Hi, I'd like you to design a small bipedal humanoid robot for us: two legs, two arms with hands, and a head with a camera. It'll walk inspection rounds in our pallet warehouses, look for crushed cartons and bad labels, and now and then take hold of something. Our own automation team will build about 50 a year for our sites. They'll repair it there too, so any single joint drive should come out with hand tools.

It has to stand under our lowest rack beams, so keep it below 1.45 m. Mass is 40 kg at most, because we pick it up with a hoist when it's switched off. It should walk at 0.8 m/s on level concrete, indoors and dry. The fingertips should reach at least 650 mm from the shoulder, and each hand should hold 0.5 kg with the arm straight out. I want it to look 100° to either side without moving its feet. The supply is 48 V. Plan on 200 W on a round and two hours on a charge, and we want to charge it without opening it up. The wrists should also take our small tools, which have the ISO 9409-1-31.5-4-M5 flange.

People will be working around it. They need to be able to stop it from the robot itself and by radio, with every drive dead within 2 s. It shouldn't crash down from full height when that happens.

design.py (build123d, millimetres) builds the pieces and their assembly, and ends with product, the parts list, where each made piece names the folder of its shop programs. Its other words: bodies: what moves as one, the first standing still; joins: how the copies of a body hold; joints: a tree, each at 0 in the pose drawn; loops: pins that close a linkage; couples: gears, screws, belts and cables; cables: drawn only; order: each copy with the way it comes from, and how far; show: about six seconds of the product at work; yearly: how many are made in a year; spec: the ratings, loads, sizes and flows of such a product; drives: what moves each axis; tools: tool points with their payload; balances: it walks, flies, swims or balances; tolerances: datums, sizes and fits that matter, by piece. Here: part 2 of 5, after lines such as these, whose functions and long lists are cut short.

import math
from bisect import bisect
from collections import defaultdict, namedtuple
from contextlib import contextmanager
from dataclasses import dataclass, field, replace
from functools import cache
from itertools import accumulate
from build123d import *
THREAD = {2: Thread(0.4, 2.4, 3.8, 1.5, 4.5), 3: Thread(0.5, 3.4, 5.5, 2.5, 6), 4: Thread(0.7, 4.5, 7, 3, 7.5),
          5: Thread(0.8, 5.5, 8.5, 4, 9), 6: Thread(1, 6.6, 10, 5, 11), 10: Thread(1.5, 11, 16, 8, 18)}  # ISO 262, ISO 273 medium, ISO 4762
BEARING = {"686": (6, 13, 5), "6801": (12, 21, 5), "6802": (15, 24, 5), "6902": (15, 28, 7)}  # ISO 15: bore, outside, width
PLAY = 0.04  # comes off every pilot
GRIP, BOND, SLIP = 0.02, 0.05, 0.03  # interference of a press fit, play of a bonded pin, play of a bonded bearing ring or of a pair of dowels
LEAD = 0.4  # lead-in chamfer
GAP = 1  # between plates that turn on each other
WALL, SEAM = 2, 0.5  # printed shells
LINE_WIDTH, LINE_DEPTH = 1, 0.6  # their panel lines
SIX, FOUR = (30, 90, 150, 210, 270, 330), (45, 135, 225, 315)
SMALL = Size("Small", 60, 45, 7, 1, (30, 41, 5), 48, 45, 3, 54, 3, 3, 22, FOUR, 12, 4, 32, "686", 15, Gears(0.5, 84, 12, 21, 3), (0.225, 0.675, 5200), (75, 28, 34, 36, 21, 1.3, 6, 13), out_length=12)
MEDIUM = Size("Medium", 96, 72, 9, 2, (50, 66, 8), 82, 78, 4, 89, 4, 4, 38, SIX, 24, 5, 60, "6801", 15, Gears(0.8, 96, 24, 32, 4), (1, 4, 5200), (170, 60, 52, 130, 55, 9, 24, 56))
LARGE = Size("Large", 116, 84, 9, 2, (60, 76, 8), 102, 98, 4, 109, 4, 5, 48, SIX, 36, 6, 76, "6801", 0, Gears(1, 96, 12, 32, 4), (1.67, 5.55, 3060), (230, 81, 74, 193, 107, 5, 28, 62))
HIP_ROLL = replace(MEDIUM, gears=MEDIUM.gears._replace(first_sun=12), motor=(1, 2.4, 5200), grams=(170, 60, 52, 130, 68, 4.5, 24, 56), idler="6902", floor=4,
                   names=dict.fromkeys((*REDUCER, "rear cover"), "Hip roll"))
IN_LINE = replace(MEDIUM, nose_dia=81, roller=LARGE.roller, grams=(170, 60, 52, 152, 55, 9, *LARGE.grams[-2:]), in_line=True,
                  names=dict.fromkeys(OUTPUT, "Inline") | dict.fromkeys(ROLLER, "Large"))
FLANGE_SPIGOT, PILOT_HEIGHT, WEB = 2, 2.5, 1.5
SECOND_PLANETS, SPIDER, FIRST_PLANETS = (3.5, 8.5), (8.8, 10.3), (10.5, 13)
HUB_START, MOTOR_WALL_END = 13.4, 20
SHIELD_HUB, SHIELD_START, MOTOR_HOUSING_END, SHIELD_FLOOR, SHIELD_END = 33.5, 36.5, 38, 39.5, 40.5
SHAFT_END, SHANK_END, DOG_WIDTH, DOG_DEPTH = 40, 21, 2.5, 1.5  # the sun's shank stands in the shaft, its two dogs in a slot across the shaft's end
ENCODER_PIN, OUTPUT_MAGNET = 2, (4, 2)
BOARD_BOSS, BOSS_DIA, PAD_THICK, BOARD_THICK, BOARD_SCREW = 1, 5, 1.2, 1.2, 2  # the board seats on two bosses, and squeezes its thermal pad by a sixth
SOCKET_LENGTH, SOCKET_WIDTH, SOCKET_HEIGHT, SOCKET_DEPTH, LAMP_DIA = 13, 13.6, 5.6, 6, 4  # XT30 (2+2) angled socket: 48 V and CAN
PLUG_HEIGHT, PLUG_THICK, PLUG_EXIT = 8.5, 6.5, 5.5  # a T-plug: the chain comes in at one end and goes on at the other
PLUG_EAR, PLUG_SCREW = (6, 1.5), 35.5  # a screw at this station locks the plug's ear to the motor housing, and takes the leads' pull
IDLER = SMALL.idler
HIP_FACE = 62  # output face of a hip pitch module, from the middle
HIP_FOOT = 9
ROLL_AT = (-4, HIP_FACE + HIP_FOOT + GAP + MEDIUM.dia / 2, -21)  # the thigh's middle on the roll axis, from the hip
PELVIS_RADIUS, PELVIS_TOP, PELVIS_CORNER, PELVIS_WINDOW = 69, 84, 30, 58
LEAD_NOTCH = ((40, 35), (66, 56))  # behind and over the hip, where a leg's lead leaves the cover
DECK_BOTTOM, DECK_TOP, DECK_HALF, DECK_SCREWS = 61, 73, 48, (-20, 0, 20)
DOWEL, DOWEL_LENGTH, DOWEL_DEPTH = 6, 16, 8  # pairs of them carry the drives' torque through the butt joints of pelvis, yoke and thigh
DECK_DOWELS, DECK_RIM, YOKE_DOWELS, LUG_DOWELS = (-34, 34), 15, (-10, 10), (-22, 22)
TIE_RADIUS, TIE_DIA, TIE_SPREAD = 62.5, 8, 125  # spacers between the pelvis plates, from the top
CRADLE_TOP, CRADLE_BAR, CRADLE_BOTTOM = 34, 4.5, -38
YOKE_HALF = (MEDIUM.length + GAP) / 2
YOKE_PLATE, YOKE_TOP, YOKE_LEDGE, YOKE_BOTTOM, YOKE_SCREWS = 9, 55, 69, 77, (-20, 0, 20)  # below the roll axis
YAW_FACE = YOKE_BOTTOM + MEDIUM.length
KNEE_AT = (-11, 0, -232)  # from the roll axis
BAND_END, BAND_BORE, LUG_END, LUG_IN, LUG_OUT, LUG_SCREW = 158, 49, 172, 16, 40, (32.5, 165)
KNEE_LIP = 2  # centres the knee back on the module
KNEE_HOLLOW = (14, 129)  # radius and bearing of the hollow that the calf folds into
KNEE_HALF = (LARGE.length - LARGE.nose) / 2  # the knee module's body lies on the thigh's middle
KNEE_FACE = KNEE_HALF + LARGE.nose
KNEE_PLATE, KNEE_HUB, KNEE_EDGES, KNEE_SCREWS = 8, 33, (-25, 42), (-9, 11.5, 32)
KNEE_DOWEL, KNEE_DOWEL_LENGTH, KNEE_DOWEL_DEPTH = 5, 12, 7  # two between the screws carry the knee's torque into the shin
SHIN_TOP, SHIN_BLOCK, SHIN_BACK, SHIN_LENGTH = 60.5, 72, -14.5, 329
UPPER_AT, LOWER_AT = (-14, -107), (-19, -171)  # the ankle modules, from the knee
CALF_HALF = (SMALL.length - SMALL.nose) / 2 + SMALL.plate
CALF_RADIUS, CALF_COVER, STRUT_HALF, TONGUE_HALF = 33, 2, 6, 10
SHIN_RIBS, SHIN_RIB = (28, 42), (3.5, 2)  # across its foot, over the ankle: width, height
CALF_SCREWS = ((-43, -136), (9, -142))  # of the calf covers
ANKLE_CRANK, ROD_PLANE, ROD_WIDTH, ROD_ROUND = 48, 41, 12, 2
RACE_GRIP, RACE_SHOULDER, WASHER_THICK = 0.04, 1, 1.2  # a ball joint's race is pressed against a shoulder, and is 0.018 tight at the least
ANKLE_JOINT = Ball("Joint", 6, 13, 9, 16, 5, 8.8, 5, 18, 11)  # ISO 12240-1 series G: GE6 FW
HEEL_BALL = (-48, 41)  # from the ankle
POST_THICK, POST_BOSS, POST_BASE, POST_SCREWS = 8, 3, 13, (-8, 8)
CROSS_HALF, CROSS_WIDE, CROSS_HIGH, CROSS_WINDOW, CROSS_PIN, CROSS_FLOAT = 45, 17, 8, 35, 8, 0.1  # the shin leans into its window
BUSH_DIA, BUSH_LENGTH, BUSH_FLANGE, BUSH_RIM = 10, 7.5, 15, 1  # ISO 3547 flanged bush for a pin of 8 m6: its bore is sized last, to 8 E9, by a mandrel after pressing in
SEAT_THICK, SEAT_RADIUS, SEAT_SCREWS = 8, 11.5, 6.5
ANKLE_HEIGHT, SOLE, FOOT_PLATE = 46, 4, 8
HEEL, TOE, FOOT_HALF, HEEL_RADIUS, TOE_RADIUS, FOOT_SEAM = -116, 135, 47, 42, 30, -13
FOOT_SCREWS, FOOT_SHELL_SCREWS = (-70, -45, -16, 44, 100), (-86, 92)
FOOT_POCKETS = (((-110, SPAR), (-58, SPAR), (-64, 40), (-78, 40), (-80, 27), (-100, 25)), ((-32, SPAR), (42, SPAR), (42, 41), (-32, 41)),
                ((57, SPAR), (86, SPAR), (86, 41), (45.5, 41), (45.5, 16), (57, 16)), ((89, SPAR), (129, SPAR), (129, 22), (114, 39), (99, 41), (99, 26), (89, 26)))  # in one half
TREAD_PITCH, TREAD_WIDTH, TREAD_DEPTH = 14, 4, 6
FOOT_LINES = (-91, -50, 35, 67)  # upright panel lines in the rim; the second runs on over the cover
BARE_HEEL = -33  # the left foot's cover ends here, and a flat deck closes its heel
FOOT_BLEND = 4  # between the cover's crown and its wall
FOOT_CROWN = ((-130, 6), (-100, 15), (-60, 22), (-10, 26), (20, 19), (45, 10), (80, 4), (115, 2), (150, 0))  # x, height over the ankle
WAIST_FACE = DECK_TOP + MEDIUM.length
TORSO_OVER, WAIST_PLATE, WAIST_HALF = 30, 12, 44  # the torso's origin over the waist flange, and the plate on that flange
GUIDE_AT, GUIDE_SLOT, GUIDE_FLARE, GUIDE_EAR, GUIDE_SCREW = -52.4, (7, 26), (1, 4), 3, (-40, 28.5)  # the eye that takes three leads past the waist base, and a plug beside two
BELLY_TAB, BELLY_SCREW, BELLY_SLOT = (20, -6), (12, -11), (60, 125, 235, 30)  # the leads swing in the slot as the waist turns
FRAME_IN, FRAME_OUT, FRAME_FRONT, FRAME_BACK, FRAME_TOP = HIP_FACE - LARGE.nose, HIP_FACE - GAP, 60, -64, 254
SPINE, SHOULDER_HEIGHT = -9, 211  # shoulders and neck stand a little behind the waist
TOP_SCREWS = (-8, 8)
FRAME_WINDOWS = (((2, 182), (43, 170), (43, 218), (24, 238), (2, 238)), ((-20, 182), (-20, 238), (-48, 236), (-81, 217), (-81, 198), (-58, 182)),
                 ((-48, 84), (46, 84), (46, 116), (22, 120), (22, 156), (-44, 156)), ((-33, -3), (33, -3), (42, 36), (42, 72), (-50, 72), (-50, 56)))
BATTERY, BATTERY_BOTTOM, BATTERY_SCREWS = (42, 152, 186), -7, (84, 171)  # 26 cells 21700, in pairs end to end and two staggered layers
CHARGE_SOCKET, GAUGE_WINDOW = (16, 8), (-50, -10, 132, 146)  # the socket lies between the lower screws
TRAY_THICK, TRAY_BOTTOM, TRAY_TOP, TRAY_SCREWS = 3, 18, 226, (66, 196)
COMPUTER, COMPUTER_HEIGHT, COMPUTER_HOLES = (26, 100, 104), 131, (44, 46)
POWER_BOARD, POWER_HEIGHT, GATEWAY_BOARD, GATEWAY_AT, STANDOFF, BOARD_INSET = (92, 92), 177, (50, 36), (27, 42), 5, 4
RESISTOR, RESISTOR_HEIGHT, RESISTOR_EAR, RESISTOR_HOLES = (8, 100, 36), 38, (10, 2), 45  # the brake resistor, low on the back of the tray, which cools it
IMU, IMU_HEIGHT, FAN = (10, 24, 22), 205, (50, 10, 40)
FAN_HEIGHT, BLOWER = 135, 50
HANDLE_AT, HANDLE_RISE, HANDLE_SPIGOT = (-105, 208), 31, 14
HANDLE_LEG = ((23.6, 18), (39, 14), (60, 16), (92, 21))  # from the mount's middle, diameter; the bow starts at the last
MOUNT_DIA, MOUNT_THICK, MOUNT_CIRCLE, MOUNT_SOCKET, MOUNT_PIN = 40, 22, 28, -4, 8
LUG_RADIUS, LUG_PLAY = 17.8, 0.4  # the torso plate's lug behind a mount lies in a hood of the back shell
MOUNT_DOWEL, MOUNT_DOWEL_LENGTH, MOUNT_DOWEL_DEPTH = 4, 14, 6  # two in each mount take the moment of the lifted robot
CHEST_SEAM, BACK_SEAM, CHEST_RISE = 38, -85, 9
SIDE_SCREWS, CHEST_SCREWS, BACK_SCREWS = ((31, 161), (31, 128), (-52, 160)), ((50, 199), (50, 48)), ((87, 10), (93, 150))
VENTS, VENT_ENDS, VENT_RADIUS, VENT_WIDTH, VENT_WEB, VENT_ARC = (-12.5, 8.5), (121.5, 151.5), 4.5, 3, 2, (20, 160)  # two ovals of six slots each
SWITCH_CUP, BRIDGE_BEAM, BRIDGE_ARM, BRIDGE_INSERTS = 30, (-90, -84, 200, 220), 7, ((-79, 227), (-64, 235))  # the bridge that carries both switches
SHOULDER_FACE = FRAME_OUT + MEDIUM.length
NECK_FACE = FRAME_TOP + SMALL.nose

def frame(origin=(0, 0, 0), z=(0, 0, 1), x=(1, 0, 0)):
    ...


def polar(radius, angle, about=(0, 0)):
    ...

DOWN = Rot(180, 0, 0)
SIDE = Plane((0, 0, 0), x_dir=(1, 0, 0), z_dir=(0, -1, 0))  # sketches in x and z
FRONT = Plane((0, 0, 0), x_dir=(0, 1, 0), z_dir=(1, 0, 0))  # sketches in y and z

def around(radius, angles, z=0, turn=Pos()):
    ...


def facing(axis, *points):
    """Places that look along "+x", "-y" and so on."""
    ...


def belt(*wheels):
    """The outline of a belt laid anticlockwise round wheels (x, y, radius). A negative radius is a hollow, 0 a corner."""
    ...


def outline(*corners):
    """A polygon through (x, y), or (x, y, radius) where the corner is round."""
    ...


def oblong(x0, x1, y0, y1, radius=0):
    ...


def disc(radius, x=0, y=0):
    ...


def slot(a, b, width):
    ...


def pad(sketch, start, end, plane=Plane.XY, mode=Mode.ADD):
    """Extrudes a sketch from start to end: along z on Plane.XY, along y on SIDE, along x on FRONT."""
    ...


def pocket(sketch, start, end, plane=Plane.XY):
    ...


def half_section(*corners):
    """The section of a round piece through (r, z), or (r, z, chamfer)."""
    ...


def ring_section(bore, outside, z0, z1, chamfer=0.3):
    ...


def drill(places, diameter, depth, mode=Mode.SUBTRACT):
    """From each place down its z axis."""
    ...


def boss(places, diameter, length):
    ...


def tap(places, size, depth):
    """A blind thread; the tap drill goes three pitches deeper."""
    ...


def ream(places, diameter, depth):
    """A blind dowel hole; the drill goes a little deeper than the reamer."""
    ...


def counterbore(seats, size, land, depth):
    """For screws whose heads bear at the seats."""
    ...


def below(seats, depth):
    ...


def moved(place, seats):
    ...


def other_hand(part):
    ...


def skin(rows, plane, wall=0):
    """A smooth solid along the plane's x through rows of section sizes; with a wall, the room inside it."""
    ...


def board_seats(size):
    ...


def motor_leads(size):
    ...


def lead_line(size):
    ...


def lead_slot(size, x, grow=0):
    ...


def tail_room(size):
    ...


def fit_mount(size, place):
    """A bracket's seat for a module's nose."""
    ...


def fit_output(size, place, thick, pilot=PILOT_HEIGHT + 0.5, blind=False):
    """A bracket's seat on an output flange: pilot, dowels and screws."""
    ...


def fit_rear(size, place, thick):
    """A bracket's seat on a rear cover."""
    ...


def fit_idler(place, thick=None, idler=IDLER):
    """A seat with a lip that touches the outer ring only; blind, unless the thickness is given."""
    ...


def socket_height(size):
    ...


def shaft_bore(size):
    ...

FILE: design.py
def make_sun_gear(size):
    """A pinion as wide as its planets, on a shank with a collar against the shaft's end; its bore guides the output encoder's pin."""
    z, pinion = size.back, size.gears.module * size.gears.first_sun / 2
    with BuildPart() as sun:
        pad(disc(pinion), z - FIRST_PLANETS[1], z - FIRST_PLANETS[0])
        pad(disc(min(pinion, size.shaft / 2 - 0.1)), z - HUB_START, z - FIRST_PLANETS[1])
        pad(disc((shaft_bore(size) - PLAY) / 2), z - SHANK_END, z - HUB_START)
        pad(disc(size.shaft / 2 - 0.1) & oblong(-size.shaft, size.shaft, (PLAY - DOG_WIDTH) / 2, (DOG_WIDTH - PLAY) / 2), z - HUB_START - DOG_DEPTH + 0.2, z - HUB_START)
        drill([Pos(0, 0, z)], ENCODER_PIN + 0.2, SHANK_END)
    return sun.part


def make_rotor_encoder(size):
    """Four poles on its face: it gives its own sensor 30 to 55 mT, and has no field on the axis, where the output's sensor lies."""
    with BuildPart() as magnet:
        revolve(ring_section(size.shaft + PLAY, BEARING[size.bearing][1] - 2.6, -SHAFT_END, -SHIELD_FLOOR + 0.8, 0.1), Axis.Z)
    return magnet.part


def make_output_encoder():
    """A pin through the hollow rotor shaft, whose head is a diametral magnet: 55 mT at the sensor."""
    dia, thick = OUTPUT_MAGNET
    with BuildPart() as pin:
        revolve(half_section((0, 0), (ENCODER_PIN / 2, 0, 0.3), (ENCODER_PIN / 2, thick - SHAFT_END), (dia / 2, thick - SHAFT_END, 0.1), (dia / 2, -SHAFT_END, 0.1), (0, -SHAFT_END)), Axis.Z)
    return pin.part


def make_driver_board(size):
    """A tongue carries the socket."""
    with BuildPart() as board:
        pad(disc(size.board / 2), 0, BOARD_THICK)
        pad(oblong(0, size.dia / 2 - 1, -SOCKET_WIDTH / 2, SOCKET_WIDTH / 2, 1), 0, BOARD_THICK)
        drill([Pos(seat.position.X, seat.position.Y, BOARD_THICK) for seat in board_seats(size)], 2.2, BOARD_THICK)
    return board.part


def make_thermal_pad(size):
    wide, long = motor_leads(size).slot
    with BuildPart() as sheet:
        pad(disc(size.board / 2) - disc(BEARING[size.bearing][1] / 2), 0, PAD_THICK)
        pocket(tail_room(size), 0, PAD_THICK)
        pocket(oblong(-size.board, lead_line(size) + wide / 2, -long / 2, long / 2, 1), 0, PAD_THICK)
        drill([Pos(seat.position.X, seat.position.Y, PAD_THICK) for seat in board_seats(size)], BOSS_DIA + 0.5, PAD_THICK)
    return sheet.part


def make_grommet(size):
    """For the motor's leads; its rim lies on z = 0, under the winding."""
    with BuildPart() as grommet:
        pad(lead_slot(size, 0, 0.05), SHIELD_START - SHIELD_FLOOR, 0)
        pad(lead_slot(size, 0, 0.7), 0, 0.6)
        pocket(lead_slot(size, 0, -0.6), SHIELD_START - SHIELD_FLOOR, 0.6)
    return grommet.part


def socket_key():
    return outline((-6, -2), (6, -2), (6, 0.8), (4.8, 2), (-4.8, 2), (-6, 0.8))


def make_socket():
    """Its mouth is at x = 0."""
    with BuildPart() as socket:
        pad(oblong(-SOCKET_WIDTH / 2, SOCKET_WIDTH / 2, -SOCKET_HEIGHT / 2, SOCKET_HEIGHT / 2, 0.5), -SOCKET_LENGTH, 0, FRONT)
        pocket(socket_key(), -SOCKET_DEPTH, 0, FRONT)
    return socket.part


def make_module_plug():
    """Its shoulder is at x = 0."""
    (wide, thick), ear = PLUG_EAR, SMALL.back - PLUG_SCREW - socket_height(SMALL)
    with BuildPart() as plug:
        pad(oblong(0, PLUG_HEIGHT, -SOCKET_WIDTH / 2, SOCKET_WIDTH / 2, 1), -PLUG_THICK / 2, PLUG_THICK / 2)
        pad(socket_key(), 0.5 - SOCKET_DEPTH, 0, FRONT)
        pad(slot((0, 0), (0, ear), wide), 0, thick, FRONT)
        drill(facing("+x", (thick, 0, ear)), THREAD[BOARD_SCREW].clearance, thick)
    return plug.part


def make_status_lamp():
    with BuildPart() as lamp:
        revolve(half_section((0, -7.5), (LAMP_DIA / 2 + 0.04, -7.5, 0.3), (LAMP_DIA / 2 + 0.04, 0, 0.3), (0, 0)), Axis.Z)  # over its crush ribs
    return lamp.part


# ================================================================ pelvis
HIP_MODULE = frame((0, HIP_FACE, 0), (0, 1, 0), (0, 0, 1))  # the side plate is drawn in this frame, with x up
HIP_SOCKET = Rot(0, 0, -60)
ENDS = (Pos(), Rot(0, 0, 180))
WAIST_MODULE = frame((0, 0, WAIST_FACE), (0, 0, 1), (-1, 0, 0))
DECK_SEATS = [Pos((DECK_BOTTOM + DECK_TOP) / 2, x, 3 - LARGE.nose) for x in DECK_SCREWS]
DECK_PINS = [Pos((DECK_BOTTOM + DECK_TOP) / 2, x, -LARGE.nose) for x in DECK_DOWELS]
TIE_SEATS = around(TIE_RADIUS, (TIE_SPREAD, -TIE_SPREAD), LARGE.land - LARGE.nose)
PELVIS_COVER_SEATS = facing("+x", *((DECK_HALF + 3, y, (DECK_BOTTOM + DECK_TOP) / 2) for y in (-32, 32)))


def make_pelvis_plate():
    ear = [(*polar(TIE_RADIUS - 2, a), 6) for a in (TIE_SPREAD, -TIE_SPREAD)]
    with BuildPart() as plate:
        pad(disc(LARGE.rim), -LARGE.nose, -GAP)
        pad(belt((DECK_TOP - 20, -29, 22), (DECK_TOP - 20, 29, 22), (0, 0, LARGE.rim)), -LARGE.nose, -GAP)
        pad(belt((0, 0, LARGE.rim), ear[0]), -LARGE.nose, -GAP)
        pad(belt((0, 0, LARGE.rim), ear[1]), -LARGE.nose, -GAP)
        fit_mount(LARGE, Pos())
        counterbore(DECK_SEATS, 5, 3, LARGE.plate)
        drill([place * DOWN for place in DECK_PINS], DOWEL + SLIP, LARGE.plate)
        for a in (TIE_SPREAD, -TIE_SPREAD):
            pocket(slot(polar(TIE_RADIUS, a), polar(TIE_RADIUS + 8, a), 8), LARGE.land - LARGE.nose, 0)
        drill(TIE_SEATS, THREAD[4].clearance, LARGE.land)
    return plate.part


def make_pelvis_deck():
    with BuildPart() as deck:
        pad(oblong(-DECK_HALF, DECK_HALF, -FRAME_IN, FRAME_IN, 8), DECK_BOTTOM, DECK_TOP)
        pocket(oblong(9 - DECK_HALF, DECK_HALF - 9, DECK_RIM - FRAME_IN, FRAME_IN - DECK_RIM, 6), DECK_BOTTOM, DECK_TOP - MEDIUM.land)
        for way in (1, -1):
            pocket(oblong(-29, 29, way * 14, way * 36, 6), DECK_BOTTOM, DECK_TOP)
        fit_rear(MEDIUM, WAIST_MODULE, DECK_TOP - DECK_BOTTOM)
        for half in ENDS:
            tap(below(moved(half * HIP_MODULE, DECK_SEATS), 3), 5, 10.5)
            ream(moved(half * HIP_MODULE, DECK_PINS), DOWEL - GRIP, DOWEL_DEPTH)
            tap(below(moved(half, PELVIS_COVER_SEATS), 3), 3, 6)
    return deck.part


def make_pelvis_spacer():
    with BuildPart() as spacer:
        revolve(half_section((0, -FRAME_IN), (TIE_DIA / 2, -FRAME_IN, LEAD), (TIE_DIA / 2, FRAME_IN, LEAD), (0, FRAME_IN)), Axis.Z)
        tap([Pos(0, 0, FRAME_IN), Pos(0, 0, -FRAME_IN) * DOWN], 4, 9)
    return spacer.part


def make_pelvis_cover(rear):
    """Drawn as the front half; the rear one is turned round, and lets the leads out."""
    def profile(inset):
        x, z = PELVIS_RADIUS - PELVIS_CORNER - 10, PELVIS_TOP - PELVIS_CORNER
        return belt((0, 0, PELVIS_RADIUS - inset), (x, z, PELVIS_CORNER - inset), (-x, z, PELVIS_CORNER - inset))

    half = FRAME_OUT + SEAM + 2
    with BuildPart() as cover:
        pad(profile(0), -half, half, SIDE)
        fillet(cover.edges().filter_by(lambda e: abs(abs(e.center().Y) - half) < 1e-3), 3)
        pocket(profile(2), 2 - half, half - 2, SIDE)
        inside(Solid.extrude(SIDE.location * Pos(0, 0, -half) * profile(1), (0, -2 * half, 0)), below(PELVIS_COVER_SEATS, 3), 10, 15)
        pocket(disc(PELVIS_WINDOW), -half, half, SIDE)
        pocket(disc(MEDIUM.dia / 2 + 1.5), DECK_TOP, PELVIS_TOP)
        counterbore(PELVIS_COVER_SEATS, 3, 3, 10)
        drill(facing("+y", *((x, half, (DECK_BOTTOM + DECK_TOP) / 2) for x in DECK_SCREWS)), 5, 2 * half)
        if rear:
            pocket(oblong(-20, 20, 18, PELVIS_TOP + 10, 5), 0, PELVIS_RADIUS, FRONT)  # the plugs of hips and waist, and their leads from the torso
            for way in (1, -1):
                pocket(slot(*LEAD_NOTCH, 10), way * FRAME_IN, way * half, SIDE)
        pocket(oblong(-2 * PELVIS_RADIUS, SEAM / 2, -2 * half, 2 * half), -PELVIS_TOP, 2 * PELVIS_TOP)
    return cover.part


# ================================================================ hip and thigh
HIP_OUTPUT = frame((0, HIP_FACE, 0), (0, 1, 0), (1, 0, 0))
ROLL_OUTPUT = frame((-YOKE_HALF, 0, 0), (-1, 0, 0), (0, 0, -1))  # in the yoke
ROLL_MODULE = Pos(ROLL_AT) * ROLL_OUTPUT * Rot(0, 0, -120)
YOKE_SEATS = [Pos((YOKE_TOP + YOKE_LEDGE) / 2, y, 4) for y in YOKE_SCREWS]  # in a yoke plate
YOKE_PINS = [Pos((YOKE_TOP + YOKE_LEDGE) / 2, y, 0) for y in YOKE_DOWELS]
YOKE_PLATES = (ROLL_OUTPUT, Rot(0, 0, 180) * ROLL_OUTPUT)
YAW_MODULE = frame((0, 0, -YAW_FACE), (0, 0, -1), (-1, 0, 0))
KNEE_OUTPUT = frame((0, KNEE_FACE, 0), (0, 1, 0), (0, 0, -1))  # in the shin
KNEE_MODULE = Pos(KNEE_AT) * frame((0, KNEE_FACE, 0), (0, 1, 0), (1, 0, 0)) * Rot(0, 0, -30)
LUG_SEATS = {way: facing("+y" if way > 0 else "-y", *((x * LUG_SCREW[0], way * (KNEE_HALF + 3), -LUG_SCREW[1]) for x in (-1, 1))) for way in (1, -1)}
LUG_PINS = {way: facing("+y" if way > 0 else "-y", *((x, way * KNEE_HALF, -LUG_SCREW[1]) for x in LUG_DOWELS)) for way in (1, -1)}


def make_hip_cradle(side):
    """Bolts to the pitch flange and holds the roll module by its nose."""
    x, y, z = ROLL_AT
    back, inside = x - YOKE_HALF + GAP, HIP_FACE + HIP_FOOT
    with BuildPart() as cradle:
        pad(belt((HIP_FACE, CRADLE_BOTTOM, 0), (y, z, MEDIUM.rim), (y + 8, CRADLE_TOP - 2, 2), (HIP_FACE, CRADLE_TOP, 0)), back, back + MEDIUM.plate, FRONT)
        pad(outline((HIP_FACE, CRADLE_BOTTOM), (inside, CRADLE_BOTTOM), (inside, CRADLE_TOP - CRADLE_BAR, 7.5), (y + 8, CRADLE_TOP - CRADLE_BAR),
                    (y + 8, CRADLE_TOP), (HIP_FACE, CRADLE_TOP)), back + MEDIUM.plate, x + YOKE_HALF - GAP, FRONT)
        fit_mount(MEDIUM, ROLL_MODULE)
        fit_output(LARGE, HIP_OUTPUT, HIP_FOOT + 8, HIP_FOOT, blind=True)
    return cradle.part if side == "left" else other_hand(cradle.part)


def make_yoke_plate(driven):
    with BuildPart() as plate:
        pad(belt((0, 0, 32), (YOKE_LEDGE - 3, -27, 3), (YOKE_LEDGE - 3, 27, 3)), 0, YOKE_PLATE)
        counterbore(YOKE_SEATS, 5, 4, YOKE_PLATE)
        drill([place * DOWN for place in YOKE_PINS], DOWEL + SLIP, YOKE_PLATE)
        pocket(oblong(31, 53, -23, 23, 6), 0, YOKE_PLATE)
        if driven:
            fit_output(MEDIUM, Pos(), YOKE_PLATE)
        else:
            pocket(disc(28) - disc(17.5), 0, YOKE_PLATE - 3)
            fit_idler(DOWN, YOKE_PLATE, HIP_ROLL.idler)
    return plate.part


def make_yoke_base():
    with BuildPart() as base:
        pad(disc(MEDIUM.rim), -YOKE_BOTTOM, -YOKE_LEDGE)
        pad(oblong(-YOKE_HALF, YOKE_HALF, -32, 32, 6), -YOKE_LEDGE, -YOKE_TOP)
        pocket(oblong(-17, 17, -29, 29, 6), -YOKE_BOTTOM + MEDIUM.land, -YOKE_TOP)
        for way in (1, -1):
            pocket(oblong(-17, 17, way * 12, way * 29, 6), -YOKE_BOTTOM, -YOKE_TOP)
            pocket(slot((way * 27.5, -17), (way * 27.5, 17), 14), -YOKE_BOTTOM, -YOKE_LEDGE - 1)
        fit_rear(MEDIUM, YAW_MODULE, YOKE_BOTTOM - YOKE_LEDGE)
        for plate in YOKE_PLATES:
            tap(below(moved(plate, YOKE_SEATS), 4), 5, 9.5)
            ream(moved(plate, YOKE_PINS), DOWEL - GRIP, DOWEL_DEPTH)
    return base.part


def make_thigh_block():
    """A cup on the yaw flange, with two lugs for the knee ring and the knee back; flat at the back for the calf."""
    r, top, flat = MEDIUM.dia / 2, -YAW_FACE + MEDIUM.plate, -42.5
    room = (disc(r - 2.5) & oblong(flat + 2.5, r, -r, r)).face()
    room = room.fillet_2d(8, room.vertices().filter_by(lambda corner: corner.X < 0))
    with BuildPart() as block:
        pad(disc(r) & oblong(flat, r + 1, -r - 1, r + 1), -BAND_END, top)
        for way in (1, -1):
            pad(oblong(way * LUG_IN, way * LUG_OUT, -KNEE_HALF, KNEE_HALF, 1.5), -LUG_END, -BAND_END)
        pocket(room, -YAW_FACE, top)
        pocket(disc((IN_LINE.nose_dia + GAP) / 2), -YAW_FACE, top)
        pocket(room - disc(BAND_BORE / 2 + 3), -BAND_END + 5, -YAW_FACE)
        drill([Pos(0, 0, -YAW_FACE - 8)], BAND_BORE, LUG_END)
        fit_output(MEDIUM, YAW_MODULE, 8, 8)
        for way in (1, -1):
            tap(below(LUG_SEATS[way], 3), 6, 11)
            ream(LUG_PINS[way], DOWEL - GRIP, DOWEL_DEPTH)
    return block.part


def knee_cheek_outline():
    return belt((KNEE_AT[0], KNEE_AT[2], LARGE.rim), (LUG_OUT - 5, -BAND_END - 5, 5), (5 - LUG_OUT, -BAND_END - 5, 5),
                (*polar(LARGE.rim + KNEE_HOLLOW[0] + 0.01, KNEE_HOLLOW[1], KNEE_AT[::2]), -KNEE_HOLLOW[0]))


def make_knee_ring(side):
    with BuildPart() as ring:
        pad(knee_cheek_outline(), KNEE_HALF, KNEE_HALF + LARGE.plate, SIDE)
        fit_mount(LARGE, KNEE_MODULE)
        drill(moved(KNEE_MODULE, around(LARGE.circle / 2, range(0, 360, 60))), THREAD[LARGE.screw].clearance, LARGE.nose)  # the ring has a hole every 30 degrees
        counterbore(LUG_SEATS[1], 6, 3, LARGE.plate)
        drill([place * DOWN for place in LUG_PINS[1]], DOWEL + SLIP, LARGE.plate)
    return ring.part if side == "left" else other_hand(ring.part)


def make_knee_back(side):
    """Closes the knee on the inner side, and carries the idler's journal."""
    x, _, z = KNEE_AT
    face = -KNEE_HALF - LARGE.plate
    with BuildPart() as back:
        pad(knee_cheek_outline(), face, -KNEE_HALF, SIDE)
        pocket(disc(LARGE.circle / 2 - 5.5, x, z) - disc(12, x, z), face, -KNEE_HALF - 2.5, SIDE)
        pad(disc((BEARING[IDLER][0] - PLAY) / 2, x, z), face - LARGE.stub_length, face, SIDE)
        pad(disc(LARGE.rim, x, z) - disc((LARGE.dia + PLAY) / 2, x, z), -KNEE_HALF, KNEE_LIP - KNEE_HALF, SIDE)
        fit_rear(LARGE, KNEE_MODULE, LARGE.plate)
        counterbore(LUG_SEATS[-1], 6, 3, LARGE.plate)
        drill([place * DOWN for place in LUG_PINS[-1]], DOWEL + SLIP, LARGE.plate)
    return back.part if side == "left" else other_hand(back.part)


# ================================================================ shin, ankle and foot
SHIN_SEATS = {way: facing("+y" if way > 0 else "-y", *((x, way * (KNEE_FACE + 3), -(SHIN_TOP + SHIN_BLOCK) / 2) for x in KNEE_SCREWS)) for way in (1, -1)}
ANKLE_DRIVES = {"upper": (UPPER_AT, 1, "Long"), "lower": (LOWER_AT, -1, "Short")}  # place, the side of its crank, its rod
ANKLE_MODULES = {name: frame((x, way * (CALF_HALF + GAP), z), (0, way, 0), (1, 0, 0)) for name, ((x, z), way, _) in ANKLE_DRIVES.items()}
CALF_SEATS = {way: facing("+y" if way > 0 else "-y", *((x, way * (CALF_HALF + CALF_COVER), z) for x, z in CALF_SCREWS)) for way in (1, -1)}
KNEE_DOWELS = [a * Pos((b.position.X - a.position.X) / 2, 0, -3) for a, b in zip(SHIN_SEATS[1], SHIN_SEATS[1][1:])]
CROSS_SEAT = CROSS_HALF + CROSS_FLOAT + BUSH_RIM  # inner face of a roll bush's seat


def make_knee_plate(side, driven):
    way, (back, front) = 1 if driven else -1, KNEE_EDGES
    with BuildPart() as plate:
        pad(belt((0, 0, KNEE_HUB), (back - 14, -KNEE_HUB, -14), (back + 2, 2 - SHIN_BLOCK, 2), (front - 2, 2 - SHIN_BLOCK, 2), (front - 8, -24, 8)),
            way * KNEE_FACE, way * (KNEE_FACE + KNEE_PLATE), SIDE)
        counterbore(SHIN_SEATS[way], 5, 3, KNEE_PLATE)
        pocket(oblong(back + 6, front - 6, 3 - SHIN_TOP, -KNEE_HUB - 2, 6), way * KNEE_FACE, way * (KNEE_FACE + 5), SIDE)
        if driven:
            fit_output(LARGE, KNEE_OUTPUT, KNEE_PLATE, KNEE_PLATE)
            ream([dowel * DOWN for dowel in KNEE_DOWELS], KNEE_DOWEL + SLIP, KNEE_DOWEL_LENGTH - KNEE_DOWEL_DEPTH + 0.5)
        else:
            pocket(disc(KNEE_HUB - 4) - disc(16), -KNEE_FACE, -KNEE_FACE - 5, SIDE)
            fit_idler(facing("+y", (0, -KNEE_FACE, 0))[0])
    return plate.part if side == "left" else other_hand(plate.part)


def fit_tongue(at):
    """One bore for the two bushes of a cross's pitch pin."""
    drill(facing("+y", (at[0], TONGUE_HALF, at[1])), BUSH_DIA, 2 * TONGUE_HALF)


def make_shin(side):
    """A block under the knee, a calf for the two modules, and three struts that meet at the ankle."""
    ankle, front, blend = -SHIN_LENGTH, KNEE_EDGES[1], 7.5
    hollow = (SHIN_BACK - blend, UPPER_AT[1] + math.sqrt((CALF_RADIUS + blend) ** 2 - (SHIN_BACK - blend - UPPER_AT[0]) ** 2))  # where the calf runs into the block
    with BuildPart() as shin:
        pad(outline((SHIN_BACK, -SHIN_TOP, 3), (front + 3, -SHIN_TOP, 4), (53, -140, 300), (42, -228, 200), (15, ankle + 36, 30), (15, ankle - 15, 14), (-15, ankle - 15, 14),
                    (-16, -252, 60), (-46, -190), (SHIN_BACK, -100)), -STRUT_HALF, STRUT_HALF, SIDE)
        pocket(outline((22, -SHIN_BLOCK - 3, 6), (front - 2, -SHIN_BLOCK - 3, 6), (46.5, -140, 200), (35.5, -226, 150), (10, -288, 5.5), (2, -248, 30), (22, -190, 60)), -STRUT_HALF, STRUT_HALF, SIDE)
        pocket(outline((-32.5, -205, 6), (9.5, -205, 6), (-8, -256, 6)), -STRUT_HALF, STRUT_HALF, SIDE)
        pad(oblong(-15, 15, ankle - 15, ankle + 15, 14), -TONGUE_HALF, TONGUE_HALF, SIDE)
        for z in SHIN_RIBS:
            pad(slot((-12.5, ankle + z), (12.5, ankle + z), SHIN_RIB[0]), -STRUT_HALF - SHIN_RIB[1], STRUT_HALF + SHIN_RIB[1], SIDE)
        pad(belt((*UPPER_AT, CALF_RADIUS), (*LOWER_AT, CALF_RADIUS)), -CALF_HALF, CALF_HALF, SIDE)
        pad(outline((SHIN_BACK, -SHIN_TOP, 3), (front, -SHIN_TOP), (front, -SHIN_BLOCK), (19, -SHIN_BLOCK, 6), (19, UPPER_AT[1]), UPPER_AT, hollow,
                    (SHIN_BACK, hollow[1])), -CALF_HALF, CALF_HALF, SIDE)
        pocket(disc(blend, *hollow), -CALF_HALF, CALF_HALF, SIDE)
        pad(outline((SHIN_BACK, -SHIN_TOP, 3), (front, -SHIN_TOP), (front, -SHIN_BLOCK), (SHIN_BACK, -SHIN_BLOCK)), -KNEE_FACE, KNEE_FACE, SIDE)
        for name, ((x, z), way, _) in ANKLE_DRIVES.items():
            pocket(disc(SMALL.dia / 2 + 0.3, x, z), -way * CALF_HALF, way * (CALF_HALF - SMALL.plate), SIDE)
            pocket(oblong(x, x + CALF_RADIUS + 8, z - 8, z + 8), -way * CALF_HALF, -way * (STRUT_HALF + 1), SIDE)  # its plug
            fit_mount(SMALL, ANKLE_MODULES[name])
            tap(below(SHIN_SEATS[way], 3), 5, 10.5)
            tap(below(CALF_SEATS[way], CALF_COVER), 3, 6)
        ream(KNEE_DOWELS, KNEE_DOWEL - GRIP, KNEE_DOWEL_DEPTH)
        fit_tongue((0, ankle))
    return shin.part if side == "left" else other_hand(shin.part)

def make_calf_cover(side, over):
    """Closes the back of one ankle module, and leaves the other's ring free."""
    at, way, _ = ANKLE_DRIVES[over]
    other = LOWER_AT if over == "upper" else UPPER_AT
    with BuildPart() as cover:
        pad(belt((*at, CALF_RADIUS), (*other, CALF_RADIUS)), -way * CALF_HALF, -way * (CALF_HALF + CALF_COVER), SIDE)
        pocket(disc(CALF_RADIUS - 2, *other), -2 * CALF_HALF, 2 * CALF_HALF, SIDE)
        pocket(oblong(-60, 30, other[1] + way * 12, other[1] - way * 60), -2 * CALF_HALF, 2 * CALF_HALF, SIDE)
        pocket(disc(SMALL.stub / 2 + 1, *at), 0, -way * (CALF_HALF + 0.6), SIDE)
        drill(CALF_SEATS[-way], THREAD[3].clearance, CALF_COVER)
    return cover.part if side == "left" else other_hand(cover.part)


CRANK_BALL = ROD_PLANE - CALF_HALF - GAP  # over the ankle crank's flange
POST_BALL = facing("+x", (0, 0, 0))[0]


def make_ankle_crank():
    """The rod runs between its arm and the calf."""
    arm = CRANK_BALL + ANKLE_JOINT.width / 2 + 2
    with BuildPart() as crank:
        pad(disc(16.5), 0, arm)
        pad(belt((0, 0, 21), (ANKLE_CRANK, 0, 8)), arm, arm + 6)
        boss([Pos(ANKLE_CRANK, 0, arm)], ANKLE_JOINT.boss, 2)
        drill([Pos(ANKLE_CRANK, 0, arm + 6)], ANKLE_JOINT.bore, 8)
        fit_output(SMALL, Pos(), arm + 6, arm + 3)
    return crank.part


def make_rod(joint, length, bow):
    """Eyes for two ball joints, along x; it bows toward z. Their shoulders lie toward -y, which faces the crank: the rod can't pass over its races."""
    half = joint.race_width / 2 + RACE_SHOULDER
    eyes = facing("+y", (0, half, 0), (length, half, 0))
    with BuildPart() as rod:
        with BuildSketch(SIDE) as shape:
            with BuildLine(mode=Mode.PRIVATE):
                path = ThreePointArc((0, 0), (length / 2, bow), (length, 0))
            SlotArc(path, ROD_WIDTH)
            with Locations((0, 0), (length, 0)):
                Circle(joint.eye)
            fillet(shape.vertices().filter_by(lambda v: 1 < min(abs(v.X), abs(v.X - length)) < joint.eye - 0.01), 8)
        extrude(amount=half, both=True)
        fillet(rod.faces().filter_by(Axis.Y).edges(), ROD_ROUND)
        drill(eyes, joint.race - RACE_GRIP, 2 * half - RACE_SHOULDER)
        drill(eyes, joint.race - 2 * RACE_SHOULDER, 2 * half)
    return rod.part


def ball_post(joint, height, thick, foot):
    """Stands on z = -height; the ball's middle is the origin, and its screw comes from +x."""
    face, top = -joint.width / 2 - POST_BOSS, below([POST_BALL], joint.width / 2)
    pad(belt((0, 0, joint.bore / 2 + 4), (-POST_BASE, foot - height, 0), (-POST_BASE, -height, 0), (POST_BASE, -height, 0), (POST_BASE, foot - height, 0)), face - thick, face, FRONT)
    boss(top, joint.boss, POST_BOSS)
    drill(top, joint.bore, POST_BOSS + thick)


def make_heel_post():
    with BuildPart() as post:
        ball_post(ANKLE_JOINT, HEEL_POST_HEIGHT, POST_THICK, 10)
        tap(HEEL_POST_HOLES, 4, 9)
    return post.part


def make_ball_spacer(joint):
    """Its neck lets the rod tilt; its safety washer is wider than the eye's bore."""
    bore, neck = joint.bore / 2 + 0.1, joint.spacer - WASHER_THICK
    with BuildPart() as spacer:
        revolve(half_section((bore, 0), (joint.boss / 2, 0), (joint.boss / 2, neck), (joint.washer / 2, neck, 0.2), (joint.washer / 2, joint.spacer), (bore, joint.spacer)), Axis.Z)
    return spacer.part


def post_holes(joint, height, rows):
    return facing("-z", *((-joint.width / 2 - POST_BOSS - row, y, -height) for row in rows for y in POST_SCREWS))


def make_cross(high):
    """A gimbal ring: the pitch pin passes through its sides, a roll pin stands in each end."""
    window = TONGUE_HALF + BUSH_RIM + CROSS_FLOAT
    with BuildPart() as cross:
        pad(oblong(-CROSS_HALF, CROSS_HALF, -CROSS_WIDE, CROSS_WIDE, 8), -high, high)
        pocket(oblong(-CROSS_WINDOW, CROSS_WINDOW, -window, window, 3.2), -high, high)
        drill(facing("+y", (0, CROSS_WIDE, 0)), CROSS_PIN - GRIP, 2 * CROSS_WIDE)
        drill(facing("+x", (CROSS_HALF, 0, 0)), CROSS_PIN - GRIP, 2 * CROSS_HALF)
    return cross.part


SEAT_BUSH = facing("-x", (CROSS_SEAT, 0, 0))[0]
ANKLE_SEAT = ANKLE_HEIGHT - SOLE - FOOT_PLATE
ANKLE_SEAT_HOLES = facing("-z", *((CROSS_SEAT + SEAT_THICK / 2, y, -ANKLE_SEAT) for y in (-SEAT_SCREWS, SEAT_SCREWS)))


def make_ankle_seat():
    with BuildPart() as seat:
        pad(belt((0, 0, SEAT_RADIUS), (-SEAT_RADIUS, -ANKLE_SEAT, 0), (SEAT_RADIUS, -ANKLE_SEAT, 0)), CROSS_SEAT, CROSS_SEAT + SEAT_THICK, FRONT)
        drill([SEAT_BUSH], BUSH_DIA, SEAT_THICK)
        tap(ANKLE_SEAT_HOLES, 4, 9)
    return seat.part


HEEL_POSTS = {way: Pos(HEEL_BALL[0], way * ROD_PLANE, HEEL_BALL[1]) * Rot(0, 0, way * 90) for way in (1, -1)}
HEEL_POST_HEIGHT = HEEL_BALL[1] + ANKLE_SEAT
HEEL_POST_HOLES = post_holes(ANKLE_JOINT, HEEL_POST_HEIGHT, (POST_THICK / 2,))
HEEL_POST_SEATS = [post * hole * Pos(0, 0, 4) for post in HEEL_POSTS.values() for hole in HEEL_POST_HOLES]
ANKLE_SEAT_SEATS = [end * hole * Pos(0, 0, 4) for end in ENDS for hole in ANKLE_SEAT_HOLES]
FOOT_SHELL_SEATS = facing("+z", *((x, y, 3 - ANKLE_SEAT) for x in FOOT_SHELL_SCREWS for y in (-33, 33)))
FOOT_COVER_SEATS = [seat for axis, way in (("+y", 1), ("-y", -1)) for seat in facing(axis, *((x, way * (FOOT_HALF - 1), FOOT_SEAM + 4) for x in FOOT_SCREWS))]


def footprint(inset=0):
    heel, toe, half = HEEL + inset, TOE - inset, FOOT_HALF - inset
    return outline((heel, -half, HEEL_RADIUS - inset), (toe, -half, TOE_RADIUS - inset), (toe, half, TOE_RADIUS - inset), (heel, half, HEEL_RADIUS - inset))


def make_foot_plate():
    with BuildPart() as plate:
        pad(footprint(WALL + 0.3), -ANKLE_SEAT - FOOT_PLATE, -ANKLE_SEAT)
        for corners in FOOT_POCKETS:
            for way in (1, -1):
                pocket(outline(*((x, way * y, 5.5) for x, y in corners)), -ANKLE_SEAT - FOOT_PLATE + WEB, -ANKLE_SEAT)
        counterbore(HEEL_POST_SEATS + ANKLE_SEAT_SEATS, 4, 4, FOOT_PLATE)
        drill(below(FOOT_SHELL_SEATS, 3), 3, FOOT_PLATE)
    return plate.part


def make_sole():
    with BuildPart() as sole:
        pad(footprint(), -ANKLE_HEIGHT, SOLE - ANKLE_HEIGHT)
        with Locations(*((x, y, -ANKLE_HEIGHT) for x in range(-70, 110, TREAD_PITCH) for y in (-FOOT_HALF, FOOT_HALF))):
            Box(TREAD_WIDTH, 2 * TREAD_DEPTH, 2 * SOLE, mode=Mode.SUBTRACT)
        drill([seat * DOWN for seat in ANKLE_SEAT_SEATS], 8, FOOT_PLATE + SOLE)  # the foot comes off with its sole on
    return sole.part


def foot_line(x):
    return oblong(x - LINE_WIDTH / 2, x + LINE_WIDTH / 2, -FOOT_HALF - 1, FOOT_HALF + 1)


def cover_seats(side):
    return [seat for seat in FOOT_COVER_SEATS if side == "right" or seat.position.X > BARE_HEEL]


def foot_openings(start):
    """For the ankle and the heel posts."""
    pocket(oblong(-CROSS_SEAT - SEAT_THICK - 1.5, CROSS_SEAT + SEAT_THICK + 1.5, -21, 21, 10), start, 40)
    for way in (1, -1):
        pocket(oblong(HEEL_BALL[0] - POST_BASE - 1, HEEL_BALL[0] + POST_BASE + 1, way * (ROD_PLANE - 17), way * (ROD_PLANE - 3.5), 2), start, 40)


def make_foot_shell(side):
    """The thick rim round the foot plate, with a lip for the cover."""
    with BuildPart() as shell:
        pad(footprint() - footprint(WALL), SOLE - ANKLE_HEIGHT, FOOT_SEAM)
        pad(footprint(WALL - 0.5) - footprint(WALL + 2.3), FOOT_SEAM - 3, FOOT_SEAM)
        pad(footprint(WALL + 0.3) - footprint(WALL + 2.3), FOOT_SEAM, FOOT_SEAM + 2)
        if side == "left":
            heel = oblong(HEEL - 1, BARE_HEEL + WALL + 0.3, -FOOT_HALF, FOOT_HALF)
            pocket(heel, FOOT_SEAM, FOOT_SEAM + 2)
            pad(heel & footprint(1), FOOT_SEAM - WALL, FOOT_SEAM)
            foot_openings(FOOT_SEAM - WALL)
            for seat in FOOT_SHELL_SEATS:
                if seat.position.X < BARE_HEEL:  # the way to the rear screws
                    pocket(disc(3.5, seat.position.X, seat.position.Y), FOOT_SEAM - WALL - 1, FOOT_SEAM)
        for seat in FOOT_SHELL_SEATS:
            x, y = seat.position.X, seat.position.Y
            pad(slot((x, y), (x, math.copysign(FOOT_HALF, y)), 10) & footprint(1), -ANKLE_SEAT, 3 - ANKLE_SEAT)
        drill(FOOT_SHELL_SEATS, THREAD[3].clearance, 3)
        for seat in cover_seats(side):
            x, way = seat.position.X, math.copysign(1, seat.position.Y)
            pad(oblong(x - 3, x + 3, FOOT_SEAM - 3, FOOT_SEAM + 7), way * (FOOT_HALF - WALL - 0.3), way * (FOOT_HALF - 8.5), SIDE)
        drill(cover_seats(side), 1.7, 8)
        for x in FOOT_LINES:
            pocket(foot_line(x) - footprint(LINE_DEPTH), -ANKLE_HEIGHT, FOOT_SEAM)
        for way in (1, -1):  # the notch that lifts the sole's edge
            pocket(oblong(-2, 12, -ANKLE_HEIGHT, SOLE + 4 - ANKLE_HEIGHT), way * FOOT_HALF, way * (FOOT_HALF - 1.3), SIDE)
    return shell.part


def make_foot_cover(side):
    def crown(drop):
        return skin([(x, -64, 64, -45, top - drop, 2.3, 2.3, -22) for x, top in FOOT_CROWN], Plane.XY)

    def core(wall):
        with BuildPart() as room:
            pad(footprint(wall), FOOT_SEAM - 1, 40)
            add(crown(wall), mode=Mode.INTERSECT)
            fillet(room.faces().sort_by(Axis.Z)[-1].edges(), FOOT_BLEND - wall)
        return room.part

    with BuildPart() as line:
        pad(foot_line(FOOT_LINES[1]), FOOT_SEAM, 40)
        add(core(LINE_DEPTH), mode=Mode.SUBTRACT)
    with BuildPart() as cover:
        pad(footprint(), FOOT_SEAM, 40)
        add(crown(0), mode=Mode.INTERSECT)
        fillet(cover.faces().sort_by(Axis.Z)[-1].edges(), FOOT_BLEND)
        if side == "left":
            add(core(WALL).split(FRONT.offset(BARE_HEEL + WALL)), mode=Mode.SUBTRACT)
            split(bisect_by=FRONT.offset(BARE_HEEL))
        else:
            add([core(WALL), line.part], mode=Mode.SUBTRACT)
        foot_openings(FOOT_SEAM)
        drill(cover_seats(side), THREAD[2].clearance, 3)
        drill([seat * DOWN for seat in cover_seats(side)], 4.6, 2)
    return cover.part


# ================================================================ waist and torso frame
WAIST_BASE = Pos(0, 0, -TORSO_OVER)  # the yaw flange
BASE_TOP, BASE_MIDDLE = WAIST_PLATE - TORSO_OVER, WAIST_PLATE / 2 - TORSO_OVER
GUIDE_SEATS = facing("+z", *((GUIDE_SCREW[0], way * GUIDE_SCREW[1], BASE_TOP + GUIDE_EAR) for way in (1, -1)))
SHOULDER_MODULE = frame((SPINE, SHOULDER_FACE, SHOULDER_HEIGHT), (0, 1, 0), (0, 0, -1))
NECK_MODULE = frame((SPINE, 0, NECK_FACE), (0, 0, 1), (-1, 0, 0))
FRAME_MIDDLE = (FRAME_IN + FRAME_OUT) / 2
BASE_SEATS = facing("+y", *((x, FRAME_IN + 3, BASE_MIDDLE) for x in DECK_SCREWS))
BASE_PINS = facing("+y", *((x, FRAME_IN, BASE_MIDDLE) for x in DECK_DOWELS))
BELLY_SEATS = facing("+y", *((way * BELLY_SCREW[0], FRAME_OUT + 3, BELLY_SCREW[1]) for way in (1, -1)))
TOP_SEATS = facing("+z", *((SPINE + x, FRAME_MIDDLE, FRAME_TOP + 2.5) for x in TOP_SCREWS))
TRAY_SEATS = facing("+x", *((FRAME_FRONT + TRAY_THICK, FRAME_MIDDLE, z) for z in TRAY_SCREWS))
BATTERY_SEATS = facing("-x", *((FRAME_BACK - 4, FRAME_MIDDLE, z) for z in BATTERY_SCREWS))
HANDLE_WAY = (-math.cos(math.radians(HANDLE_RISE)), 0, math.sin(math.radians(HANDLE_RISE)))
HANDLE_MOUNT = frame((HANDLE_AT[0], FRAME_OUT, HANDLE_AT[1]), (0, 1, 0), HANDLE_WAY)
HANDLE_HALF = FRAME_OUT + MOUNT_THICK / 2
MOUNT_SEATS = around(MOUNT_CIRCLE / 2, FOUR, MOUNT_THICK - 3) + [Pos(MOUNT_PIN, 0, MOUNT_THICK - 2)]
MOUNT_DOWELS = around(MOUNT_CIRCLE / 2, (90, 270))
SIDE_SEATS = facing("+y", *((x, FRAME_OUT + 3, z) for x, z in SIDE_SCREWS))
CHEST_SEATS = facing("+y", *((x, FRAME_OUT + 3, z) for x, z in CHEST_SCREWS))
BACK_SEATS = facing("-x", *((BACK_SEAM - 3, y, z) for y, z in BACK_SCREWS))
SWITCH_BRIDGE_SEATS = facing("+y", *((x, FRAME_OUT, z) for x, z in BRIDGE_INSERTS))
FAN_PLACE = frame((sum(VENTS) / len(VENTS), 100, FAN_HEIGHT), (0, 1, 0), (1, 0, 0))
FAN_HOLES = [Pos(x * FAN[2] / 2, y * FAN[2] / 2, 0) for x in (-1, 1) for y in (-1, 1)]
BATTERY_SOCKET = Pos(FRAME_BACK - BATTERY[0] / 2, 0, BATTERY_BOTTOM + BATTERY[2] - 2)
TRAY_FACE = FRAME_FRONT + TRAY_THICK
COMPUTER_SEATS = facing("+x", *((TRAY_FACE + 3, y * COMPUTER_HOLES[0], COMPUTER_HEIGHT + z * COMPUTER_HOLES[1]) for y in (-1, 1) for z in (-1, 1)))
IMU_SEATS = facing("+x", *((TRAY_FACE + 2, y, IMU_HEIGHT) for y in (-16, 16)))
RESISTOR_SEATS = facing("-x", *((FRAME_FRONT - RESISTOR_EAR[1], way * RESISTOR_HOLES, RESISTOR_HEIGHT) for way in (1, -1)))
POWER_PLACE = frame((FRAME_FRONT - STANDOFF, 0, POWER_HEIGHT), (-1, 0, 0), (0, -1, 0))
GATEWAY_PLACES = [frame((TRAY_FACE + STANDOFF, way * GATEWAY_AT[0], GATEWAY_AT[1]), (1, 0, 0), (0, 1, 0)) for way in (1, -1)]


def both_sides(seats):
    return seats + [mirrored(seat) for seat in seats]


def mirrored(place):
    """The place of the mirror image in y."""
    plane, flip = Plane(place), lambda v: (v.X, -v.Y, v.Z)
    return frame(flip(plane.origin), flip(plane.z_dir), flip(plane.x_dir))


def board_holes(sizes):
    return [Pos(x * (sizes[0] / 2 - BOARD_INSET), y * (sizes[1] / 2 - BOARD_INSET), 0) for x in (-1, 1) for y in (-1, 1)]


def make_waist_base():
    """Stands on the waist flange, between the torso plates."""
    with BuildPart() as base:
        pad(oblong(-WAIST_HALF, WAIST_HALF, -FRAME_IN, FRAME_IN, 4), -TORSO_OVER, BASE_TOP)
        for way in (1, -1):
            pocket(oblong(-33, 33, way * 27, way * 38, 5.2), -TORSO_OVER, BASE_TOP)
        fit_output(MEDIUM, WAIST_BASE, WAIST_PLATE, WAIST_PLATE)
        tap(below(both_sides(BASE_SEATS), 3), 5, 10.5)
        ream(both_sides(BASE_PINS), DOWEL - GRIP, DOWEL_DEPTH)
        drill(below(GUIDE_SEATS, GUIDE_EAR), 3, WAIST_PLATE)
    return base.part


def make_lead_guide():
    """A flared eye behind the waist base. The leads turn with it, so that the frame never sweeps over them; their slack hangs under it."""
    def eye(wider, longer):
        wide, long = GUIDE_SLOT[0] / 2 + wider, GUIDE_SLOT[1] / 2 + longer
        return oblong(GUIDE_AT - wide, GUIDE_AT + wide, -long, long, wide - 0.5)

    (x, y), top, bottom, wall, land = GUIDE_SCREW, BASE_TOP + GUIDE_EAR, -TORSO_OVER, 1.6, 4.5
    rim = GUIDE_SLOT[0] / 2 + GUIDE_FLARE[0] + wall
    ear = ((GUIDE_AT - rim, 14, 0), (GUIDE_AT, y + land, 6), (x + land, y + land, 3), (x + land, y - land, 3), (GUIDE_AT + rim, y - land, 0))
    with BuildPart() as guide:
        pad(eye(GUIDE_FLARE[0] + wall, GUIDE_FLARE[1] + wall), bottom, top)
        pad(outline(*ear, *((a, -b, r) for a, b, r in ear[::-1])), BASE_TOP, top)
        loft([Pos(0, 0, bottom) * eye(*GUIDE_FLARE), Pos(0, 0, (bottom + top) / 2) * eye(0, 0), Pos(0, 0, top) * eye(*GUIDE_FLARE)], mode=Mode.SUBTRACT)
        drill(GUIDE_SEATS, THREAD[3].clearance, GUIDE_EAR)
    return guide.part


def handle_lug(grow=0):
    """The wheels of the outline of a torso plate's lug for the handle."""
    return (SPINE - 27, FRAME_TOP - 5, 5 + grow), (*HANDLE_AT, LUG_RADIUS + grow), (FRAME_BACK - 6, 179, grow - 6)


def make_torso_plate(side):
    """Carries a shoulder drive, the handle, the battery and the shells."""
    with BuildPart() as plate:
        pad(belt((WAIST_HALF - 4, 4 - TORSO_OVER, 4), (FRAME_FRONT - 10, 46, 10), (FRAME_FRONT - 20, 200, 20), (SPINE + 27, FRAME_TOP - 5, 5),
                 *handle_lug(), (FRAME_BACK + 10, 56, 10), (4 - WAIST_HALF, 4 - TORSO_OVER, 4)), FRAME_IN, FRAME_OUT, SIDE)
        for window in FRAME_WINDOWS:
            pocket(outline(*((x, z, 6) for x, z in window)), FRAME_IN, FRAME_OUT, SIDE)
        fit_rear(MEDIUM, SHOULDER_MODULE, LARGE.plate)
        counterbore(BASE_SEATS, 5, 3, LARGE.plate)
        drill([place * DOWN for place in BASE_PINS], DOWEL + SLIP, LARGE.plate)
        drill(facing("+y", *((seat.position.X, FRAME_OUT, seat.position.Z) for seat in moved(HANDLE_MOUNT, MOUNT_SEATS) + SIDE_SEATS + CHEST_SEATS + BELLY_SEATS)), 3, LARGE.plate)
        drill(moved(HANDLE_MOUNT, MOUNT_DOWELS), MOUNT_DOWEL - GRIP, LARGE.plate)
        drill(SWITCH_BRIDGE_SEATS, THREAD[3].clearance, LARGE.plate)
        tap(below(TOP_SEATS, 2.5), 4, 9)
        tap(below(TRAY_SEATS, TRAY_THICK), 3, 6)
        tap(below(BATTERY_SEATS, 4), 4, 9)
    return plate.part if side == "left" else other_hand(plate.part)


def make_top_plate():
    with BuildPart() as plate:
        pad(belt((SPINE, 0, SMALL.rim + 1.5), (SPINE + 14, FRAME_OUT - 4, 4), (SPINE - 14, FRAME_OUT - 4, 4), (SPINE, 0, SMALL.rim + 1.5), (SPINE - 14, 4 - FRAME_OUT, 4),
                 (SPINE + 14, 4 - FRAME_OUT, 4)), FRAME_TOP, FRAME_TOP + SMALL.plate)
        fit_mount(SMALL, NECK_MODULE)
        for way in (1, -1):
            pocket(oblong(SPINE - 20, SPINE + 20, way * (FRAME_IN - 1), way * (FRAME_OUT + 1)), FRAME_TOP + 2.5, FRAME_TOP + SMALL.plate)
        drill(both_sides(TOP_SEATS), THREAD[4].clearance, SMALL.plate)
    return plate.part


def make_electronics_tray():
    standoffs = moved(POWER_PLACE, board_holes(POWER_BOARD)) + [place * hole for place in GATEWAY_PLACES for hole in board_holes(GATEWAY_BOARD)]
    half = FRAME_OUT - 0.3
    with BuildPart() as tray:
        pad(outline((-half, TRAY_BOTTOM, 8), (half, TRAY_BOTTOM, 8), (half, TRAY_TOP - 22, 6), (half - 13, TRAY_TOP, 6), (13 - half, TRAY_TOP, 6), (-half, TRAY_TOP - 22, 6)),
            FRAME_FRONT, TRAY_FACE, FRONT)
        pocket(oblong(-34, 34, 90, 186, 8), FRAME_FRONT, TRAY_FACE, FRONT)
        pocket(oblong(-10, 10, 68, 100, 5), FRAME_FRONT, TRAY_FACE, FRONT)  # the brake resistor's wires pass here
        drill(both_sides(TRAY_SEATS), THREAD[3].clearance, TRAY_THICK)
        drill(facing("+x", *((TRAY_FACE, p.position.Y, p.position.Z) for p in standoffs + COMPUTER_SEATS + IMU_SEATS + RESISTOR_SEATS)), 3, TRAY_THICK)
    return tray.part


def make_flat_board(sizes):
    """The power board, and the gateway board."""
    with BuildPart() as board:
        pad(oblong(-sizes[0] / 2, sizes[0] / 2, -sizes[1] / 2, sizes[1] / 2, 2), 0, 1.6)
        drill(moved(Pos(0, 0, 1.6), board_holes(sizes)), 3.2, 1.6)
    return board.part


def charge_outline(gap=0):
    wide, high = CHARGE_SOCKET
    return oblong(-wide / 2 - gap, wide / 2 + gap, BATTERY_SCREWS[0] - high / 2 - gap, BATTERY_SCREWS[0] + high / 2 + gap, 2)


def make_battery():
    """Its protection board and sockets lie between the screws."""
    deep, wide, high = BATTERY
    with BuildPart() as battery:
        pad(oblong(FRAME_BACK - deep, FRAME_BACK, -wide / 2, wide / 2, 4), BATTERY_BOTTOM, BATTERY_BOTTOM + high)
        counterbore(both_sides(BATTERY_SEATS), 4, 4, deep)
        pocket(oblong(-8, 8, -4, 4, 2), 0, 2, Plane(BATTERY_SOCKET))  # XT60, on top, where a hand reaches it under the door
        pocket(charge_outline(), FRAME_BACK - deep, FRAME_BACK - deep + 8, FRONT)  # XT60, for the charger
    return battery.part


def make_computer():
    deep, wide, high = COMPUTER
    z0, z1 = COMPUTER_HEIGHT - high / 2, COMPUTER_HEIGHT + high / 2
    with BuildPart() as computer:
        pad(oblong(-wide / 2, wide / 2, z0, z1, 5), TRAY_FACE, TRAY_FACE + deep, FRONT)
        for y in range(-32, 33, 8):
            pocket(oblong(y - 2.5, y + 2.5, z0, z1), TRAY_FACE + deep - 7, TRAY_FACE + deep, FRONT)
        pocket(disc(BLOWER / 2, 0, COMPUTER_HEIGHT), TRAY_FACE + deep - 7, TRAY_FACE + deep, FRONT)
        pad(disc(BLOWER / 2 - 2, 0, COMPUTER_HEIGHT) - disc(BLOWER / 4, 0, COMPUTER_HEIGHT), TRAY_FACE + deep - 7, TRAY_FACE + deep - 0.5, FRONT)  # its blower's wheel
        counterbore(COMPUTER_SEATS, 3, 3, deep)
    return computer.part


def make_brake_resistor():
    (deep, wide, high), (ear, thick) = RESISTOR, RESISTOR_EAR
    z0, z1 = RESISTOR_HEIGHT - high / 2, RESISTOR_HEIGHT + high / 2
    with BuildPart() as resistor:
        pad(oblong(-wide / 2, wide / 2, z0, z1, 2), FRAME_FRONT - thick, FRAME_FRONT, FRONT)
        pad(oblong(ear - wide / 2, wide / 2 - ear, z0, z1), FRAME_FRONT - deep, FRAME_FRONT, FRONT)
        drill(RESISTOR_SEATS, THREAD[3].clearance, thick)
    return resistor.part


def make_inertial_unit():
    deep, wide, high = IMU
    with BuildPart() as unit:
        pad(oblong(-wide / 2, wide / 2, IMU_HEIGHT - high / 2, IMU_HEIGHT + high / 2, 2), TRAY_FACE, TRAY_FACE + deep, FRONT)
        pad(slot((-16, IMU_HEIGHT), (16, IMU_HEIGHT), 8), TRAY_FACE, TRAY_FACE + 2, FRONT)
        drill(IMU_SEATS, THREAD[3].clearance, 2)
    return unit.part


def make_fan():
    size, thick, _ = FAN
    with BuildPart() as fan:
        pad(oblong(-size / 2, size / 2, -size / 2, size / 2, 3), -thick, 0)
        pocket(disc(size / 2 - 1.5) - disc(9), -thick, 0)
        for a in (0, 120, 240):
            pad(slot((0, 0), polar(size / 2 - 1.5, a), 2), -2, 0)
        drill(FAN_HOLES, THREAD[3].clearance, thick)
    return fan.part


def make_handle_mount():
    with BuildPart() as mount:
        revolve(half_section((0, 0), (MOUNT_DIA / 2, 0, LEAD), (MOUNT_DIA / 2, MOUNT_THICK, 0.8), (0, MOUNT_THICK)), Axis.Z)
        drill(facing("+x", (MOUNT_DIA / 2, 0, MOUNT_THICK / 2)), HANDLE_SPIGOT + 0.2, MOUNT_DIA / 2 - MOUNT_SOCKET)
        ream([dowel * DOWN for dowel in MOUNT_DOWELS], MOUNT_DOWEL + SLIP, MOUNT_DOWEL_DEPTH + 0.5)
        counterbore(MOUNT_SEATS, 3, MOUNT_THICK, 4)
    return mount.part


def handle_leg():
    """Half a leg's section in x and z: a spigot, a cove up to its collar, and a slim flank that swells into the bow."""
    (bend, bow), r, stations = HANDLE_LEG[-1], HANDLE_SPIGOT / 2, [Vector(x, 0, dia / 2) for x, dia in HANDLE_LEG]
    corners = [(x, 0, z) for x, z in ((bend, bow / 2), (bend, 0), (MOUNT_SOCKET, 0), (MOUNT_SOCKET, r), (MOUNT_DIA / 2, r))]
    flank = Edge.make_spline(stations, [Vector(1, 0, -0.3), Vector(1, 0, 0)])
    return Face(Wire([flank, *Wire.make_polygon(corners, close=False).edges(), Edge.make_tangent_arc(corners[-1], (1, 0, 0), stations[0])]))


def make_handle():
    """A U of round bar in the xy plane; its spigots stand in the mounts."""
    bend, bow = HANDLE_LEG[-1]
    leg = Solid.revolve(handle_leg(), 360, Axis.X)
    with BuildPart() as handle:
        revolve(Pos(bend, -HANDLE_HALF, 0) * FRONT.location * Rot(0, 0, 90) * disc(bow / 2), Axis((bend, 0, 0), (0, 0, 1)), 180)
        with Locations((0, HANDLE_HALF), (0, -HANDLE_HALF)):
            add(leg)
        drill(facing("+y", (MOUNT_PIN, 2 * HANDLE_HALF, 0)), THREAD[3].clearance, 4 * HANDLE_HALF)
    return handle.part
